Hand-over after the visit to the catering supplier

They want a lobby dustpan: a long-handled pan with a lid that shuts itself. Cleaners in lobbies, restaurants and shops use it beside guests, so nobody should stoop and nobody should see the litter. They expect to sell 20,000 a year.

**How it is used**
- One hand holds the pan, the other sweeps with a 260 mm wide broom. The pan must take the broom's full stroke at the floor.
- Set down, it stands by itself with its mouth open. Lifted, it shuts without a second hand or a foot.
- Litter is dry: paper, food scraps, empty 66 mm drinks cans, and cigarette ends that may still glow. It should hold 3.5 litres and 2 kg.

**Sizes**
- Top of the handle 750 to 920 mm above the floor when standing.
- It parks in a cart bay 350 mm wide, so nothing may stick out beyond that.
- The pan itself, lid shut, is at most 260 mm front to back, to work between chair legs.
- The front edge lies within 1 mm of a flat floor.
- Empty mass 2 kg at most; it is carried all shift.

**Loads and duty**
- A pull of 100 N on the handle, when someone yanks it free.
- A hand leaning on the handle with 100 N, along the handle, while sweeping.
- About 100 lifts a day for two years.
- Floors are often damp from mopping, so it must not rust early. No sharp edges where hands or shoes reach.

**Price**
It sells as a low-priced cleaning tool. Factory cost should stay under 9 euros, packed. The buyer will trade refinement for price, but not the self-closing action.

How it works and how it is made are open.

## Design

**What the sweep and the lift ask**

1. **Load cases.** The pull is 100 N along the handle. The lean is 100 N on the middle of the hand's hold, and I aim it from the hand to the pan's heel, the worst direction that does not tip the pan. The litter adds 20 N.

**Shutting without a second hand**

2. **The pan hangs on two side pivots.** A rigid handle loses. With a 260 mm pan and 2 kg at half depth, the wrist holds 20 N × 0.13 m = 2.6 Nm, and the litter lies by an open lip. I put the pivots 98 mm behind the front edge and 29 mm up. The pan's mass centre lies an estimated 43 mm behind them, so a lifted pan drops its back and turns its mouth up.

3. **The handle works the lid.** A spring could shut the lid, but would need a catch to hold it open for sweeping. Link rods need two rods and four pins. Instead the handle passes through a slot in the lid, which adds only a rubber flap and suits the 9 euro aim. The lid's hinge lies 26 mm behind the pivots and 50 mm above them, so a handle swing of 109.5° turns the lid 127.5°. The yoke's crossbar starts the lid from inside; then the tube pushes on the slot's rear end, which curls outward as a round tongue. The slot is 26 mm wide: 5 mm clear each side of the tube, 3.3 mm at its flattened foot. That is loose, and in the shut lid about 30 mm of the slot's length stays open beside the tube, where litter can be seen.

4. **The handle rests past upright.** It leans back 19° until the yoke's legs meet the hood's front edge, and its weight keeps the lid open. The lean case gives 100 N × 93 mm = 9.3 Nm there. At a lever of 48.6 mm this is 191 N, or 96 N per leg. The edge is therefore hemmed.

**A pan for cans and glowing ends**

5. **Steel sheet.** A moulded plastic pan would be lighter, but a glowing cigarette end marks or melts it. I use zinc-coated DC01: 0.8 mm for the wrap, which stops the handle, and 0.6 mm for sides and lid. A 1.2 mm wrap would add 0.305 × 0.39 m × 0.4 mm × 7.85 = 0.37 kg and pass 2 kg.

6. **Three pieces.** One pressed shell cannot leave its punch, because the hood closes over the floor. So one sheet forms lip, floor, back and hood, and two side panels close it with double seams, which need no welding. The hood's edge clears the floor by 69 mm, enough for a 66 mm can. The side area of about 13,200 mm² × 295 mm gives 3.9 litres.

7. **Seams that stay off the lip.** The seams stand 2 mm out of the wrap. A 15.7 mm lip at 10° raises the floor by 2.7 mm to make room, and the floor then falls 0.25° to the back. The pan stands on its lip's edge and the seams at its heel.

**A handle that fits between the sides**

8. **Two equal bent wires form the yoke.** Their ends are also the pivots, so there are no brackets or pins. They are 7 mm S355. In the pull, each carries 50 N at 144 mm from its stem: 7.2 Nm / 33.7 mm³ = 214 MPa. In the lean, 4.6 Nm fore and aft adds to this, making 8.5 Nm and about 255 MPa.

9. **The wire sets the tube.** Two stems side by side measure 14.0 mm and enter the 14.2 mm bore of a 16 × 0.9 mm tube. Wire of 8 mm would need a larger tube and is dearer and heavier, so 7 mm is drawn; but the lean takes it to its limit, and this stays open. The foot is crimped round the stems and welded at its mouth. The tube is 775 mm long.

10. **The grip has a side arm.** A plain sleeve lets the pan twist in the hand. An arm reaching 130 mm to the rear steers it. A blind rivet keys the grip to the tube, on the left side, where the arm leaves room for drill and riveter.

**Making, at 20,000 a year**

Dies and one mould pay at this number.
- Wrap: stamped nearly flat, the lip's edge coined round, hemmed, rolled, edges hooked. This asks for one thickness, straight bend lines and tangent arcs.
- Sides: blanked, drawn in left and right dies, pierced after drawing, then seamed.
- Lid: blanked and stretch-formed with its ribs, trimmed with the burr outward, where the hems fold it under, slot pierced and its edge coined round, front edge and flanges hemmed outward, tongue curled, the flanges' ends rounded on a belt. Ribs stay 1.5 mm high.
- Yoke wires: bent on a wire former, inside radius one diameter.
- Tube: sawn, crimped, welded, later drilled.
- Grip: injection moulded in PA6-GF30 with two slides, so its bores taper, except the tube's 32 mm seat.
- Finish against damp floors: black powder coat over the zinc on pan and lid, chrome on the welded handle.

**Bought**

- Loose-pin continuous hinge, 25 × 0.8 mm, cut to 293 mm, with paint clearance and a 1.5 mm stainless pin
- Two stainless push-on washers for 7 mm rod
- Countersunk steel blind rivet, 3.2 × 8 mm
- End plug for 16 mm tube

**Assembly**

1. Seam both sides to the wrap.
2. Spot weld one hinge leaf on the hood, the other inside the lid. Coat pan and lid apart.
3. Crimp and weld the tube on both wires, then plate the handle.
4. Push one yoke end deep into its hole from inside, swing the other end in, and slide the yoke to the middle.
5. Push on the washers against a 0.8 mm feeler; the pan needs this play to swing.
6. Thread the lid over the tube's bare top. With its arm the grip would be in the way, so it comes later.
7. Push in the hinge pin and pinch the end knuckles.
8. Press on the grip, drill through grip and tube, set the rivet, press in the plug.

**Check against the brief**

- Broom of 260 mm: met at the lip, 295 mm between the sides, and missed behind it: about 94 mm further in, the yoke's legs stand about 240 mm apart; they stop the broom and can catch bulky litter. Legs more than 260 mm apart would take a wider pan and thicker wire, so the buyer must say whether this depth of stroke is enough.
- Stands open, shuts when lifted: missed when a hand presses straight down; the rest is to be tested, above all with heavy litter left ahead of the pivots, which works against the closing. Standing, the mass centre lies an estimated 24 mm ahead of the heel. About 2 N straight down on the arm rocks the empty pan, so the hand must press along the handle, no further than about 90 mm out on the arm. A cleaner who leans on it can stumble, so the handle must rest nearer upright, with a shorter arm, until a press straight down lands ahead of the heel; whether the lid then stays open has to be worked out. The model below has neither that handle, nor wider legs for the broom, nor the slot's flap; these three points hold up its release, as do the hinge and the rivet named under rust, the washers named under sharp edges and the yoke's wire.
- Litter out of sight: missed in part; the slot leaves a gap of about 26 × 30 mm in the shut lid. A slit flap of silicone rubber must cover it; its drag on the closing lid, and its room beside the tongue that the tube slides on, are to be tested.
- 66 mm can: met, 69 mm.
- 3.5 litres: 3.9 under the shut lid, but the yoke swings through the front of that room, so shutting on a full load is to be tested. Litter of 2 kg: to be tested.
- Glowing ends: steel pan and lid; marks on the coat and on the slot's rubber flap to be tested.
- Handle top 750 to 920 mm: met, 831.
- Width 350 mm: met, 316 over the yoke's ends.
- Depth 260 mm: met, 235 with the lid shut.
- Front edge within 1 mm of the floor: met as drawn, it touches; the lip must also stay straight within 1 mm over its 305 mm once seamed, which is to be measured.
- Mass 2 kg: met, 1.7.
- Pull of 100 N: 214 MPa nominal in the yoke, about 290 inside its bend, against a yield of 355; crimp, weld and grip to be tested.
- Lean of 100 N: about 255 MPa nominal in the yoke; to be tested. The inside of the wire's bend reaches an estimated 350 MPa, which is its limit, and the hand sinks roughly 10 mm. So 8 mm wire in a larger tube must be worked out before release: 350 × (7/8)³ = 234 MPa.
- 100 lifts a day for two years: to be tested. The pivots run in plain holes and the pan stands on its lip and seams, so the coat wears there. Bushes and feet were left out for cost. Two years make 73,000 lifts; if a lean goes with each, the yoke sees its 255 MPa as often, right beside the weld, so fatigue there has to be calculated first.
- Rust: missed at the hinge and the rivet. The hinge's leaves are plain steel under powder that rubs off at the knuckles, and the rivet is only blackened; both must be bought zinc-coated, and the model still lists them without. Elsewhere the sheet is zinc-coated under its powder, as powder alone wears through, and the washers are stainless, as blackened ones would rust early. Those worn places still come first; they are to be tested, and so is how well stainless prongs hold on the chromed wire. The handle's chrome hardly reaches inside the tube and is drilled through for the rivet; how long it keeps rust off needs a test too.
- Sharp edges: missed in places. The hood's edge and the lid's front edge are hemmed and the side rims curled. The lid's flanges are hemmed outward too, and are 6.9 mm deep with the hem: a 4 mm flange has only 2.2 mm of flat below its bend, too little for a 3 mm hem. The lid's outward hems leave their own cut edge facing up the lid, within a finger's reach, so its burr is folded under. The flanges' ends, about 7 mm long, have no hem and are rounded on a belt, which the model does not draw. Whether hems and ends are blunt enough for a hand is to be tested. The push-on washers' 0.25 mm rims and prongs lie bare outside the sides; caps must cover them, which the model lacks. The slot keeps a cut 0.6 mm edge, and the lip a plain 0.8 mm edge so that litter rides over it. Both are coined round in their dies by about 0.2 mm a side, at the cost of more press strokes; the model draws them square. Whether that is blunt enough for a hand, and stays so on the lip as the floor grinds it, is to be tested.
- 9 euros: not costed; parts, work and packing must be priced before release. Gravity closing, the slot, one wire shape and plain pivot holes serve it; the flap, the zinc, the stainless washers and their caps, the thicker wire and tube and the added press strokes work against it.

design.py (build123d, millimetres) builds the pieces and their assembly, and ends with product, the parts list, where each made piece names the folder of its shop programs. Its other words: bodies: what moves as one, the first standing still; joins: how the copies of a body hold; joints: a tree, each at 0 in the pose drawn; lifted: off the floor for this move; stops: copies that meet at the end of a range; followers: pushed along until they touch; order: each copy with the way it comes from, and how far; show: about six seconds of the product at work; set: formed after fitting; pushed: stays until it is moved on; carries: the load of its use; yearly: how many are made in a year; spec: the ratings, loads, sizes and flows of such a product; lead: screwed in along its way; aside: pushed off its place meanwhile.

FILE: design.py
"""Lobby dustpan: a steel pan that swings on a wire yoke, with a lid that the handle opens and shuts."""
from math import copysign, cos, radians, sin, tan

from build123d import *


T, WRAP_T = 0.6, 0.8  # sheet of sides and lid, and of the wrap, which stops the handle
BEND_R = 1.2  # inside radius of pressed corners; a hem's is half its sheet

# A sheet's profile is rows of (straight, radius, turn to the left), measured on its right-hand face.
# Wrap: from the lip's edge along the floor, round the back and over the hood to the ledge in front of the hinge.
WRAP_W, LEDGE_W = 305, 294.5
LIP, LIP_R, RAMP = 15.7, 3, 10  # length, crease and slope of the lip
FLOOR, FALL = 171, 0.25  # the floor falls to the back, so that the pan stands on its lip and its heel
LAND, LEDGE = 13, 6.2  # flat for each hinge leaf; the hood runs on past the hinge, held in the seams
BACK = [(FLOOR, 24, 37 + FALL), (1, 68, 47), (1, 24, 93), (1, 300, 13)]
WRAP = [(LIP, LIP_R, -RAMP - FALL), *BACK, (LAND + LEDGE, 0, 0)]
STOP = [(WRAP_T, 1.5 * WRAP_T, 180), (7, 0, 0)]  # the hood's hemmed edge stops the yoke's legs

# Sides: recessed panels, locked to the wrap by double seams; along the mouth the same fold is an empty curl.
INSIDE_W = 295
MOUTH_R, MOUTH_TURN = 167, 44  # the curved edge that the lid shuts on
NOSE, RIDGE_R, SEAM_FROM = 6, 14, 3  # the rim begins so far up the lip and eases over its ridge; the seam begins behind that
HOOK, HOOK_PLAY = 2.5, 0.2  # the wrap's edge and the side's edge hook into each other
SEAM_H = 2 * T + WRAP_T  # the seam stands so far out of the wrap
WRAP_HOOK = [(0, T / 2, -180), (HOOK, 0, 0)]
RIM = [(0, BEND_R + T, 90), ((WRAP_W - INSIDE_W) / 2 - BEND_R - T, 0, 0)]
FOLD = [(0, WRAP_T + T / 2, -180), (HOOK + HOOK_PLAY, WRAP_T / 2, -180), (HOOK, 0, 0)]
BOSS_D, BOSS_TOP_D, BOSS_H = 22, 16, 1.2
PIVOT, PIVOT_HOLE = Vector(0, 98, 29), 7.5  # the hole leaves room for the coat

# Continuous hinge with a loose pin and paint clearance: each leaf is spot welded on and coated with its sheet, and the pin goes in last.
HINGE_L, HINGE_W, LEAF_T = 293, 25, 0.8  # one leaf stiffens the hood from side to side, the other lies inside the lid
KNUCKLES, KNUCKLE_D, KNUCKLE_PLAY, PIN_D = 37, 3.4, 0.5, 1.5  # the pin has 0.3 of play
KNUCKLE_L = HINGE_L / KNUCKLES
LID_PLAY = 0.15  # room for two coats between the shut lid and the seams
OFFSET, OFFSET_L = SEAM_H + LID_PLAY - LEAF_T, 4  # the fixed leaf's offset lifts the knuckles off the hood, and the pin and lid over the seams

# Lid: its origin is the hinge's axis, and its chord lies along -y.
LID_W, LID_FLANGE, LID_R, LID_TURN = 313, 6, MOUTH_R + OFFSET, 48  # the flanges are deep enough for a hem
LID_ROOT = 4  # from the axis to the sheet's edge
LID_RISE = 22  # slope of the hinge land in the die
LID_OPEN = 127.5
HEM_W, HEM = 309, [(0, T / 2, -180), (3, 0, 0)]  # the free edge and the flanges are hemmed on the outside
RIB_X, RIB_FROM, RIB_TURN, RIB_R, RIB_H = 90, 9, 31, 6, 1.5
SLOT_W, SLOT_R, SLOT_FROM, SLOT_TO = 26, 4, 18.5, 37.5  # ribs and slot are placed by degrees of the lid's curve
TONGUE_W, TONGUE = 23, [(0, 15, -70)]  # the slot's near end curls outward: a cam that meets the tube above its foot

# Handle: its origin is the middle of the pivot axis, and the tube runs along z.
LEAN, SWING = 19, 109.5
WIRE_D, WIRE_R, WIRE_CHAMFER = 7, 10.5, 0.3  # cold-drawn wire
YOKE_H, YOKE_X, SPLAY, TIP_X = 57, 121, 9, 158  # with one end pushed deep into its hole, the other passes inside its side
TUBE_D, TUBE_WALL, TUBE_L = 16, 0.9, 775
CRIMP_L, DENT_END, CRIMP_TAPER = 22, 6, 22  # the stems fill the crimp's length; the taper is gentle, as the lid's tongue climbs it
STEM_X, STEM_WRAP = 4.8, 56  # the foot is dented into a figure of eight, which wraps each stem so far past its crown
# Sections of the tube, which keep its girth: (height, centre of each side's arc, its radius, how far it runs past its crown).
EIGHT, OVAL, ROUND = (STEM_X, WIRE_D / 2 + TUBE_WALL, STEM_WRAP), (5.1, 4.6, -5), (0, TUBE_D / 2, -30)
TUBE = [(0, *EIGHT), (CRIMP_L, *EIGHT), (CRIMP_L + DENT_END, *OVAL), (CRIMP_L + DENT_END + CRIMP_TAPER, *ROUND)]

# Stock push-on retaining washer for 7 mm rod; it is set against a feeler that leaves the end play.
RETAINER_D, RETAINER_RIM_D, RETAINER_H, RETAINER_T, END_PLAY = 15.3, 12, 1.3, 0.25, 0.8
PRONGS, PRONG_GAP, PRONG_D = 6, 1, WIRE_D - 0.08  # the prongs bite into the wire

# Grip: its origin is the middle of its top, and the arm points along y.
GRIP_D, GRIP_L, GRIP_EDGE, GRIP_CROWN, GRIP_END, DRAFT = 21, 140, 1, 0.3, 2.5, 0.5
SEAT_D, SEAT_L = TUBE_D - 0.1, 32  # the tube is pressed into a seat behind the arm's root, and butts on the grip's end
ARM_D, ARM_L, ARM_DOWN, ARM_FILLET = 16, 130, 26, 3
ARM_BORE, ARM_DEEP = 12.4, ARM_L - GRIP_D / 2  # the arm is cored out from its end
PLUG_HEAD, PLUG_EDGE, PLUG_DEEP, PLUG_SLEEVE, PLUG_WALL = 3, 2.5, 11, 10, 1.2  # a stock plug for 16 mm tube forms the arm's end
PLUG_RIBS, PLUG_PITCH, PLUG_RIB_T, PLUG_D = 4, 2.4, 0.9, ARM_BORE + 0.08  # its ribs are drawn as squeezed in the bore
RIVET_DOWN, RIVET_HOLE = 45, 3.3  # a flush rivet on the left, where the arm leaves room for drill and riveter, keys the grip; its hole is drilled through both once the grip is home
RIVET_X = GRIP_D / 2 - 0.2

# Steel blind rivet 3.2 x 8 with a countersunk head, as set.
RIVET_D, RIVET_GRIP, RIVET_BULB, RIVET_MANDREL = 3.2, RIVET_X - TUBE_D / 2 + TUBE_WALL, 4.6, 2.0
RIVET_HEAD, RIVET_ANGLE = 6.7, 120
RIVET_SINK = (RIVET_HEAD - RIVET_D) / 2 / tan(radians(RIVET_ANGLE / 2))


def toward(angle):
    return Vector(cos(radians(angle)), sin(radians(angle)))


def contour(rows, grow=0, start=(0, 0), heading=RAMP):
    """The line of straights and arcs that the rows give, set out to its right by grow."""
    at = Vector(start) + toward(heading - 90) * grow
    with BuildLine() as line:
        for straight, radius, turn in rows:
            if straight:
                at = Line(at, at + toward(heading) * straight) @ 1
            if turn:
                at = JernArc(at, toward(heading), radius + grow * copysign(1, turn), turn) @ 1
                heading += turn
    return line.wire()


def strip(rows, outer=0, inner=-T, **place):
    """The face between two such lines: a sheet seen on edge."""
    a, b = contour(rows, outer, **place), contour(rows, inner, **place)
    return Face(Wire([*a.edges(), *b.edges(), Edge.make_line(a @ 0, b @ 0), Edge.make_line(a @ 1, b @ 1)]))


HOOD = dict(start=contour(WRAP) @ 1, heading=RAMP + sum(turn for *_, turn in WRAP))
HINGE = Plane.YZ.from_local_coords(HOOD["start"] - toward(HOOD["heading"]) * LEDGE + toward(HOOD["heading"] - 90) * (OFFSET + KNUCKLE_D / 2))
EASE = (RIDGE_R - LIP_R) * tan(radians(RAMP + FALL) / 2)
SIDE = [(LIP - NOSE - EASE, RIDGE_R, -RAMP - FALL), (FLOOR - EASE, *BACK[0][1:]), *BACK[1:], (2 * LAND, MOUTH_R, MOUTH_TURN)]
SIDE_FLAT = WRAP_T + T + BEND_R  # from the wrap's outside to the flat of a side
RIM_SECTION = dict(start=(-SIDE_FLAT, INSIDE_W / 2), heading=0)
FOLD_SECTION = dict(start=(-WRAP_T, WRAP_W / 2), heading=90)
SEAM_START = dict(start=contour([WRAP[0], (SEAM_FROM, 0, 0)]) @ 1, heading=-FALL)
SEAM_BACK = [(FLOOR - SEAM_FROM, *BACK[0][1:]), *BACK[1:]]
LID = dict(start=toward(270 - LID_RISE) * KNUCKLE_D / 2 + toward(180 - LID_RISE) * LID_ROOT, heading=180 - LID_RISE)
LID_ROWS = [(LAND - LID_ROOT, LID_R, LID_TURN)]
LID_TIP = dict(start=contour(LID_ROWS, LEAF_T + T, **LID) @ 1, heading=LID["heading"] + LID_TURN)
SLOT_NEAR, SLOT_FAR = ((contour([(LAND - LID_ROOT, LID_R, turn)], LEAF_T + T, **LID) @ 1).X for turn in (SLOT_FROM, SLOT_TO))
FOOT = YOKE_H + WIRE_R  # from the pivot to the tube's foot
YOKE = [(STEM_X, 0, FOOT + CRIMP_L), (STEM_X, 0, YOKE_H), (YOKE_X, 0, YOKE_H), (YOKE_X + YOKE_H * tan(radians(SPLAY)), 0, 0), (TIP_X, 0, 0)]
ARM = Plane((0, 0, -ARM_DOWN), x_dir=(1, 0, 0), z_dir=(0, 1, 0))
SLOPE = tan(radians(DRAFT))
UP = (Align.CENTER, Align.CENTER, Align.MIN)


def swept(section, line):
    """A section (x: out from the wrap, y: out from the pan's middle) swept along a line of the pan's profile."""
    path = Plane.YZ * line
    return Solid.sweep(Plane(path @ 0, x_dir=(path % 0).cross(Vector(1, 0, 0)), z_dir=-(path % 0)) * section, path)


def make_wrap(hook=WRAP_HOOK):
    with BuildPart() as wrap:
        with BuildSketch(Plane.YZ):
            add(strip(WRAP, 0, -WRAP_T))
        extrude(amount=WRAP_W / 2, dir=(1, 0, 0), both=True)
        edge = swept(strip(hook, 0, -WRAP_T, start=(0, WRAP_W / 2), heading=90), contour([*SEAM_BACK, WRAP[-1]], **SEAM_START))
        add([edge, edge.mirror(Plane.YZ)])
        with BuildSketch(Plane.YZ):
            add(strip(STOP, 0, -WRAP_T, **HOOD))
        extrude(amount=LEDGE_W / 2, dir=(1, 0, 0), both=True)
    return wrap.part


def side_line(grow=0):
    return contour(SIDE, grow, toward(RAMP) * NOSE)


def side_flat():
    """The teardrop outline of a side's flat panel."""
    edge = side_line(-SIDE_FLAT)
    return Face(Wire([*edge.edges(), Edge.make_line(edge @ 1, edge @ 0)]))


def side_boss(x):
    """The cone round the pivot hole, standing on the face at x."""
    return Plane.YZ.offset(x) * Pos(PIVOT.Y, PIVOT.Z) * Solid.make_cone(BOSS_D / 2, BOSS_TOP_D / 2, BOSS_H)


def make_side_right(fold=FOLD):
    with BuildPart() as side:
        with BuildSketch(Plane.YZ.offset(INSIDE_W / 2)):
            add(side_flat())
        extrude(amount=T, dir=(1, 0, 0))
        add(swept(strip(RIM, **RIM_SECTION), side_line()))
        add(swept(strip(fold, **FOLD_SECTION), contour([*SEAM_BACK, SIDE[-1]], **SEAM_START)))
        add(side_boss(INSIDE_W / 2 + T))
        add(side_boss(INSIDE_W / 2), mode=Mode.SUBTRACT)
        with BuildSketch(Plane.YZ):
            with Locations((PIVOT.Y, PIVOT.Z)):
                Circle(PIVOT_HOLE / 2)
        extrude(amount=WRAP_W / 2, mode=Mode.SUBTRACT)
    return side.part


def make_side_left():
    return mirror(make_side_right(), Plane.YZ)


def lid_rib(grow):
    """A round-ended bar along the lid's curve, which stands RIB_H out of it."""
    arc = contour(LID_ROWS, LEAF_T + RIB_H - RIB_R, **LID).edges().filter_by(GeomType.CIRCLE)[0]
    path = Plane.YZ * arc.trim(RIB_FROM / LID_TURN, (RIB_FROM + RIB_TURN) / LID_TURN)
    ends = [Plane(path @ k, x_dir=(1, 0, 0), z_dir=(path % k) * way) for k, way in ((0, -1), (1, 1))]
    bar = Solid.sweep(Face(Wire.make_circle(RIB_R + grow, ends[0])), path)
    return bar.fuse(*[end * Solid.make_sphere(RIB_R + grow, angle1=0) for end in ends])


def lid_form(grow, rows=LID_ROWS, place=LID, depth=LID_FLANGE):
    """All that lies under the lid's inside face, or with grow = T under its outside face."""
    with BuildPart() as form:
        with BuildSketch(Plane.YZ):
            add(strip(rows, LEAF_T + grow, LEAF_T + T - depth, **place))
        extrude(amount=LID_W / 2 - T + grow, dir=(1, 0, 0), both=True)
        crown = Plane.YZ * contour(rows, LEAF_T + grow, **place)
        corners = form.edges().filter_by(Axis.X, reverse=True).filter_by(lambda e: crown.distance_to((0, e.center().Y, e.center().Z)) < 0.01)
        fillet(corners, BEND_R + grow)
        with Locations((RIB_X, 0, 0), (-RIB_X, 0, 0)):
            add(lid_rib(grow))
    return form.part


def make_lid(hem=HEM, tongue=TONGUE):
    with BuildPart() as lid:
        add(lid_form(T))
        add(lid_form(0), mode=Mode.SUBTRACT)
        with BuildSketch(Plane.YZ):
            add(strip(LID_ROWS, LID_FLANGE, LEAF_T + T - LID_FLANGE, **LID))
        extrude(amount=LID_W, dir=(1, 0, 0), both=True, mode=Mode.INTERSECT)
        with BuildSketch() as slot:
            with Locations((0, SLOT_NEAR)):
                Rectangle(SLOT_W, SLOT_NEAR - SLOT_FAR, align=(Align.CENTER, Align.MAX))
            fillet(slot.vertices().group_by(Axis.Y)[0], SLOT_R)
        extrude(amount=LID_R, both=True, mode=Mode.SUBTRACT)
        with BuildSketch(Plane.YZ):
            add(strip([(LAND - LID_ROOT, LID_R, SLOT_FROM), *tongue], LEAF_T + T, LEAF_T, **LID))
        extrude(amount=TONGUE_W / 2, dir=(1, 0, 0), both=True)
        with BuildSketch(Plane.YZ):
            add(strip(hem, **LID_TIP))
        extrude(amount=HEM_W / 2, dir=(1, 0, 0), both=True)
        edge = swept(strip(hem, start=(LEAF_T + T - LID_FLANGE, LID_W / 2), heading=180), contour(LID_ROWS, **LID))
        add([edge, edge.mirror(Plane.YZ)])
    return lid.part


def hinge_leaf(way, first, offset=0):
    """A leaf toward way * y with a roll on the x axis, notched for the other leaf's knuckles."""
    with BuildPart() as leaf:
        with BuildSketch(Plane.YZ):
            under = [(0, -KNUCKLE_D / 2), (way * OFFSET_L, -KNUCKLE_D / 2 - offset), (way * HINGE_W / 2, -KNUCKLE_D / 2 - offset)]
            Polygon(*[*under, *[(y, z + LEAF_T) for y, z in reversed(under)]][::way], align=None)
            Circle(KNUCKLE_D / 2)
            Circle(KNUCKLE_D / 2 - LEAF_T, mode=Mode.SUBTRACT)
        extrude(amount=HINGE_L / 2, both=True)
        with Locations(*[((k + 0.5) * KNUCKLE_L - HINGE_L / 2, 0, 0) for k in range(first, KNUCKLES, 2)]):
            Box(KNUCKLE_L + KNUCKLE_PLAY, KNUCKLE_D + 2 * KNUCKLE_PLAY, 2 * KNUCKLE_D, mode=Mode.SUBTRACT)
    return leaf.part


def make_hinge_fixed_leaf():
    with BuildPart() as leaf:
        add(hinge_leaf(1, 1, OFFSET))
        with BuildSketch(Plane.YZ.offset(HINGE_L / 2), Plane.YZ.offset(KNUCKLE_L / 2 - HINGE_L / 2)):  # the end knuckles are pinched on the pin
            Circle(KNUCKLE_D / 2)
            Circle(PIN_D / 2, mode=Mode.SUBTRACT)
        extrude(amount=-KNUCKLE_L / 2)
    return leaf.part


def make_hinge_moving_leaf():
    return hinge_leaf(-1, 0)


def make_hinge_pin():
    with BuildPart() as pin:
        Cylinder(PIN_D / 2, HINGE_L, rotation=(0, 90, 0))
    return pin.part


def make_yoke_wire():
    with BuildPart() as wire:
        with BuildLine() as path:
            FilletPolyline(*YOKE, radius=WIRE_R)
        with BuildSketch(Plane(YOKE[0])):
            Circle(WIRE_D / 2)
        sweep(path=path.wire())
        chamfer(wire.faces().filter_by(GeomType.PLANE).edges(), WIRE_CHAMFER)
    return wire.part


def tube_form(wall):
    """The tube's outside, or with a wall its bore: round above, crimped on the two stems below."""
    with BuildPart() as form:
        for height, centre, radius, past in TUBE:
            x, y, _ = Vector(centre, 0) + toward(90 + past) * (radius - wall)
            with BuildSketch(Plane.XY.offset(height)):
                with BuildLine():
                    for s in (1, -1):
                        ThreePointArc((s * x, -s * y), (s * (centre + radius - wall), 0), (s * x, s * y))
                        ThreePointArc((s * x, s * y), (0, s * (y - x * tan(radians(past / 2)))), (-s * x, s * y))
                make_face()
        loft(ruled=True)
        extrude(form.faces().sort_by(Axis.Z)[-1], TUBE_L - height)
    return form.part


def make_tube():
    with BuildPart() as tube:
        add(tube_form(0))
        add(tube_form(TUBE_WALL), mode=Mode.SUBTRACT)
        with Locations(rivet_place(TUBE_L)):
            Hole(RIVET_HOLE / 2, GRIP_D / 2)
    return tube.part


def rivet_place(tube_top):
    """The middle of the rivet's head, where the tube's top lies at that height."""
    return Location((-RIVET_X, 0, tube_top - RIVET_DOWN), (0, -90, 0))


def grip_outside():
    with BuildPart() as grip:
        with BuildSketch(Plane.XZ) as half:
            Polygon((0, -GRIP_L), (GRIP_D / 2, -GRIP_L), (GRIP_D / 2, -GRIP_CROWN), (0, 0), align=None)
            fillet(half.vertices().group_by(Axis.X)[-1].sort_by(Axis.Y)[-1], GRIP_EDGE)
        revolve(axis=Axis.Z)
        with BuildSketch(ARM):
            Circle(ARM_D / 2)
        extrude(amount=ARM_L)
        fillet(grip.edges().filter_by(GeomType.BSPLINE), ARM_FILLET)
    return grip.part


def grip_bore():
    """The socket for the tube: a drafted bore that leads into the seat at its end."""
    lead = GRIP_L - GRIP_END - SEAT_L
    with BuildPart() as bore:
        with Locations((0, 0, -GRIP_L)):
            Cone(SEAT_D / 2 + lead * SLOPE, SEAT_D / 2, lead, align=UP)
            Cylinder(SEAT_D / 2, lead + SEAT_L, align=UP)
    return bore.part


def arm_bore():
    with BuildPart() as bore:
        with Locations(ARM.offset(ARM_L - ARM_DEEP)):
            Cone(ARM_BORE / 2 - ARM_DEEP * SLOPE, ARM_BORE / 2, ARM_DEEP, align=UP)
        fillet(bore.edges().sort_by(Axis.Y)[0], GRIP_EDGE)
    return bore.part


def make_grip():
    with BuildPart() as grip:
        add(grip_outside())
        add([grip_bore(), arm_bore()], mode=Mode.SUBTRACT)
        with Locations(rivet_place(-GRIP_END)):
            CounterSinkHole(RIVET_HOLE / 2, RIVET_HEAD / 2, GRIP_D / 2, RIVET_ANGLE)
    return grip.part


def make_plug():
    with BuildPart() as plug:
        Cylinder(ARM_D / 2, PLUG_HEAD, align=UP)
        fillet(plug.edges().sort_by(Axis.Z)[-1], PLUG_EDGE)
        for depth in (PLUG_PITCH * (k + 1) for k in range(PLUG_RIBS)):
            with Locations((0, 0, -depth)):
                Cylinder(PLUG_D / 2 - depth * SLOPE, PLUG_RIB_T, align=UP)
        with Locations((0, 0, -PLUG_DEEP)):
            Cylinder(PLUG_SLEEVE / 2, PLUG_DEEP, align=UP)
            Cylinder(PLUG_SLEEVE / 2 - PLUG_WALL, PLUG_DEEP, align=UP, mode=Mode.SUBTRACT)
    return plug.part


def make_rivet_body():
    bore, back = RIVET_MANDREL / 2, -RIVET_GRIP
    with BuildPart() as body:
        with BuildSketch(Plane.XZ):
            with BuildLine():
                Polyline((RIVET_HEAD / 2, 0), (RIVET_D / 2, -RIVET_SINK), (RIVET_D / 2, back))
                Spline((RIVET_D / 2, back), (RIVET_BULB / 2, back - 0.4 * RIVET_D), (0.54 * RIVET_D, back - RIVET_D), tangents=((1, 0), (-0.2, -1)))  # swollen by the mandrel
                Polyline((0.54 * RIVET_D, back - RIVET_D), (bore, back - RIVET_D), (bore, 0), (RIVET_HEAD / 2, 0))
            make_face()
        revolve(axis=Axis.Z)
    return body.part


def make_rivet_mandrel():
    top, tail = -RIVET_SINK, -RIVET_GRIP - RIVET_D
    with BuildPart() as mandrel:
        with Locations((0, 0, (top + tail) / 2)):
            Cylinder(RIVET_MANDREL / 2, top - tail)  # broken off inside the head
        with Locations((0, 0, tail - 0.2 * RIVET_D)):
            Cylinder(0.46 * RIVET_D, 0.4 * RIVET_D)
        fillet(mandrel.edges().group_by(Axis.Z)[0], 0.25 * RIVET_D)
    return mandrel.part


def make_retainer():
    with BuildPart() as retainer:
        with BuildSketch(Plane.XZ):
            under = [(RETAINER_D / 2, 0), (RETAINER_RIM_D / 2, 0), (PRONG_D / 2, RETAINER_H - RETAINER_T)]
            Polygon(*under, *[(r, z + RETAINER_T) for r, z in reversed(under)], align=None)
        revolve(axis=Axis.Z)
        with PolarLocations(RETAINER_RIM_D / 4, PRONGS):
            Box(RETAINER_RIM_D / 2 - PRONG_GAP, PRONG_GAP, 2 * RETAINER_H, mode=Mode.SUBTRACT)
    return retainer.part

if __name__ == "__main__":
    hood = Location(HINGE, (HOOD["heading"] - 180, 0, 0))
    lid_leaf = hood * Rot(-LID_OPEN, 0, 0)
    handle = Location(PIVOT, (-LEAN, 0, 0))
    grip = handle * Pos(0, 0, FOOT + TUBE_L + GRIP_END)
    rivet = handle * rivet_place(FOOT + TUBE_L)
    pivot_end = Location((INSIDE_W / 2 + T + BOSS_H + END_PLAY, 0, 0), (0, 90, 0))
    wire, retainer = make_yoke_wire(), make_retainer()
    assembly = Compound(children=[
        Location() * make_wrap(),  # Wrap-1
        Location() * make_side_right(),  # Side right-1
        Location() * make_side_left(),  # Side left-1
        hood * make_hinge_fixed_leaf(),  # Hinge fixed leaf-1
        lid_leaf * make_hinge_moving_leaf(),  # Hinge moving leaf-1
        hood * make_hinge_pin(),  # Hinge pin-1
        lid_leaf * Rot(LID_RISE, 0, 0) * make_lid(),  # Lid-1
        *[handle * Rot(0, 0, turn) * wire for turn in (0, 180)],  # Yoke wire
        *[handle * Rot(0, 0, turn) * pivot_end * retainer for turn in (0, 180)],  # Retainer
        handle * Pos(0, 0, FOOT) * make_tube(),  # Tube-1
        grip * make_grip(),  # Grip-1
        rivet * make_rivet_body(),  # Rivet body-1
        rivet * make_rivet_mandrel(),  # Rivet mandrel-1
        grip * ARM.offset(ARM_L).location * make_plug(),  # Plug-1
    ])

X = [1, 0, 0]
TUBE_WAY = Plane.YZ.from_local_coords(toward(90 - LEAN))
HOOD_UP = Plane.YZ.from_local_coords(toward(HOOD["heading"] - 90))
LID_BACK = Plane.YZ.from_local_coords(toward(HOOD["heading"] - 90 - LID_OPEN))
ARM_WAY = Plane.YZ.from_local_coords(toward(-LEAN))
HAND = PIVOT + TUBE_WAY * (FOOT + TUBE_L + GRIP_END - ARM_DOWN) + ARM_WAY * (GRIP_D / 2 + ARM_L) / 2
HEEL = Vector(0, LIP + FLOOR, 0)
SHIFT = TIP_X - INSIDE_W / 2 + 0.5  # the yoke slides so far to one side that its other end leaves its hole
TILT, LIFT = 13, 0.1  # and then swings so many degrees about the first end, rising by this much of the hole's play
RIVET_NAME = "steel blind rivet 3.2 x 8, countersunk, black, grip 3 to 5"
HINGE_NAME = f"of a loose-pin continuous hinge {HINGE_W} x {LEAF_T} with paint clearance, cut to {HINGE_L}"

product = {
    "name": "Lobby dustpan with self-closing lid",
    "yearly": 20000,

    "pieces": {
        "Wrap": {"folder": "wrap", "material": "steel DC01+ZE", "finish": "black paint", "set": True},  # +ZE: zinc-coated sheet
        "Side right": {"folder": "side_right", "material": "steel DC01+ZE", "finish": "black paint", "set": True},
        "Side left": {"folder": "side_left", "material": "steel DC01+ZE", "finish": "black paint", "set": True},
        "Lid": {"folder": "lid", "material": "steel DC01+ZE", "finish": "black paint"},
        "Yoke wire": {"folder": "yoke_wire", "material": "structural steel S355", "finish": "chrome"},
        "Tube": {"folder": "tube", "material": "mild steel S235", "finish": "chrome", "set": True},
        "Grip": {"folder": "grip", "material": "PA6-GF30", "finish": "black plastic"},
        "Hinge fixed leaf": {"bought": f"offset leaf {HINGE_NAME}", "material": "steel DC01", "finish": "black paint", "grams": 29, "set": True},  # coated with the pan
        "Hinge moving leaf": {"bought": f"plain leaf {HINGE_NAME}", "material": "steel DC01", "finish": "black paint", "grams": 28},  # coated with the lid
        "Hinge pin": {"bought": f"stainless {PIN_D} mm pin {HINGE_NAME}", "material": "stainless steel 304", "finish": "stainless steel", "grams": 4},
        "Retainer": {"bought": "stainless push-on retaining washer for 7 mm rod, 15.3 x 1.3, six prongs", "material": "stainless spring steel 301", "finish": "stainless steel", "grams": 0.3},
        "Rivet body": {"bought": RIVET_NAME, "material": "mild steel", "finish": "blackened steel", "grams": 0.54, "set": True},
        "Rivet mandrel": {"bought": RIVET_NAME, "material": "mild steel", "finish": "blackened steel", "grams": 0.22},
        "Plug": {"bought": "tube end plug or cap, plug for tube dia. 16 x 1-2", "material": "polyethylene", "finish": "black plastic", "grams": 1},
    },
    "bodies": {
        "pan": ["Wrap-1", "Side right-1", "Side left-1", "Hinge fixed leaf-1", "Hinge pin-1"],
        "lid": ["Lid-1", "Hinge moving leaf-1"],
        "handle": ["Yoke wire-1", "Yoke wire-2", "Retainer-1", "Retainer-2", "Tube-1", "Grip-1", "Rivet body-1", "Rivet mandrel-1", "Plug-1"],
    },
    "joins": [
        ["Side right-1", "Wrap-1", "crimp"],  # double seams
        ["Side left-1", "Wrap-1", "crimp"],
        ["Hinge fixed leaf-1", "Wrap-1", "weld"],  # spot welds
        ["Hinge moving leaf-1", "Lid-1", "weld"],
        ["Hinge pin-1", "Hinge fixed leaf-1", "crimp"],
        ["Tube-1", "Yoke wire-1", "crimp"],
        ["Tube-1", "Yoke wire-2", "crimp"],
        ["Tube-1", "Yoke wire-1", "weld"],  # TIG, at the foot's mouth; the bead fills the crotch between the stems
        ["Tube-1", "Yoke wire-2", "weld"],
        ["Grip-1", "Tube-1", "press"],
        ["Retainer-1", "Yoke wire-1", "press"],  # held by prongs that bite, not by a fit
        ["Retainer-2", "Yoke wire-2", "press"],
        ["Rivet body-1", "Grip-1", "stake"],  # a blind rivet: its head bears on the grip, and the mandrel swells its end in the tube
        ["Rivet body-1", "Tube-1", "stake"],
        ["Rivet body-1", "Rivet mandrel-1", "crimp"],  # the body closes on the mandrel's stub
        ["Plug-1", "Grip-1", "press"],
    ],
    "joints": [
        {"name": "swing", "type": "hinge", "on": "pan", "moves": "handle", "at": PIVOT, "axis": X, "range": [0, SWING], "lifted": True},
        {"name": "shut", "type": "hinge", "on": "pan", "moves": "lid", "at": HINGE, "axis": X, "range": [0, LID_OPEN], "lifted": True},
    ],
    "followers": [{"joint": "shut", "between": ["Lid-1", "Tube-1", "Yoke wire-1", "Yoke wire-2"], "pushed": True}],  # the tube shuts the lid, yoke and tube open it; within the slot's play its own weight moves it too
    "stops": [
        {"joint": "swing", "at": 0, "between": ["Yoke wire-1", "Wrap-1"]},  # both legs lie on the hood's hem
        {"joint": "swing", "at": SWING, "between": ["Lid-1", "Side right-1"]},  # the tube meets the slot's end and presses the lid on both sides' rims
        {"joint": "shut", "at": LID_OPEN, "between": ["Lid-1", "Side right-1"]},
    ],
    "order": [
        {"put": ["Wrap-1"]},
        {"put": ["Side right-1"], "from": X, "travel": 20},
        {"put": ["Side left-1"], "from": [-1, 0, 0], "travel": 20},
        {"put": ["Hinge fixed leaf-1"], "from": HOOD_UP, "travel": 20},  # then the pan is coated
        {"group": "handle", "steps": [  # crimped and welded in a jig, then plated as one; the stems enter side by side, and the dent spreads them
            {"put": ["Yoke wire-1", "Yoke wire-2"]},
            {"put": ["Tube-1"], "from": TUBE_WAY, "travel": CRIMP_L + 10, "aside": {"Yoke wire-1": [WIRE_D / 2 - STEM_X, 0, 0], "Yoke wire-2": [STEM_X - WIRE_D / 2, 0, 0]}}]},
        # The handle's right end is pushed deep into its hole, the left end is swung into line with its own, and the yoke slides back to the middle.
        {"put": ["@handle"], "aside": {name: [-SHIFT, 0, 0] for name in ("Wrap-1", "Side right-1", "Side left-1", "Hinge fixed leaf-1")},
         "at": PIVOT + Vector(INSIDE_W / 2 + BOSS_H + T / 2 - SHIFT, 0, 0), "lead": 360 / TILT * LIFT,
         "path": [TUBE_WAY * LIFT, Vector(-30, 0, 0).rotate(Axis((0, 0, 0), TUBE_WAY), TILT), [0, -150, 100]]},
        {"put": ["Retainer-1"], "from": X, "travel": 20},
        {"put": ["Retainer-2"], "from": [-1, 0, 0], "travel": 20},
        {"group": "lid", "steps": [{"put": ["Hinge moving leaf-1"]}, {"put": ["Lid-1"], "from": LID_BACK, "travel": 5}]},  # then the lid is coated
        {"put": ["@lid"], "from": TUBE_WAY, "travel": TUBE_L},  # over the tube's bare top
        {"put": ["Hinge pin-1"], "from": X, "travel": HINGE_L + 20},
        {"put": ["Grip-1"], "from": TUBE_WAY, "travel": GRIP_L},
        {"put": ["Rivet body-1", "Rivet mandrel-1"], "from": [-1, 0, 0], "travel": 20},
        {"put": ["Plug-1"], "from": ARM_WAY, "travel": 20},
    ],
    "carries": [{"on": ["Wrap-1"], "newtons": 20}],  # 2 kg of litter
    "spec": {"size": [2 * TIP_X, None, 830], "grams": 1720, "loads": [
        {"on": "Grip-1", "newtons": 100, "way": TUBE_WAY, "at": PIVOT + TUBE_WAY * (FOOT + TUBE_L)},
        {"on": "Grip-1", "newtons": 100, "way": (HEEL - HAND).normalized(), "at": HAND},  # a hand leans on the arm, which puts 9.3 Nm on the hood's hem; aimed further back, it tips the pan
        {"joint": "swing", "newton_metres": 2}]},  # a bare torque on either stop; at 1.5 Nm alone the full pan tips over its heel
    "show": [{"move": {"swing": SWING}, "seconds": 2.5}, {"move": {"swing": SWING}, "seconds": 1}, {"move": {"swing": 0}, "seconds": 2.5}],
}
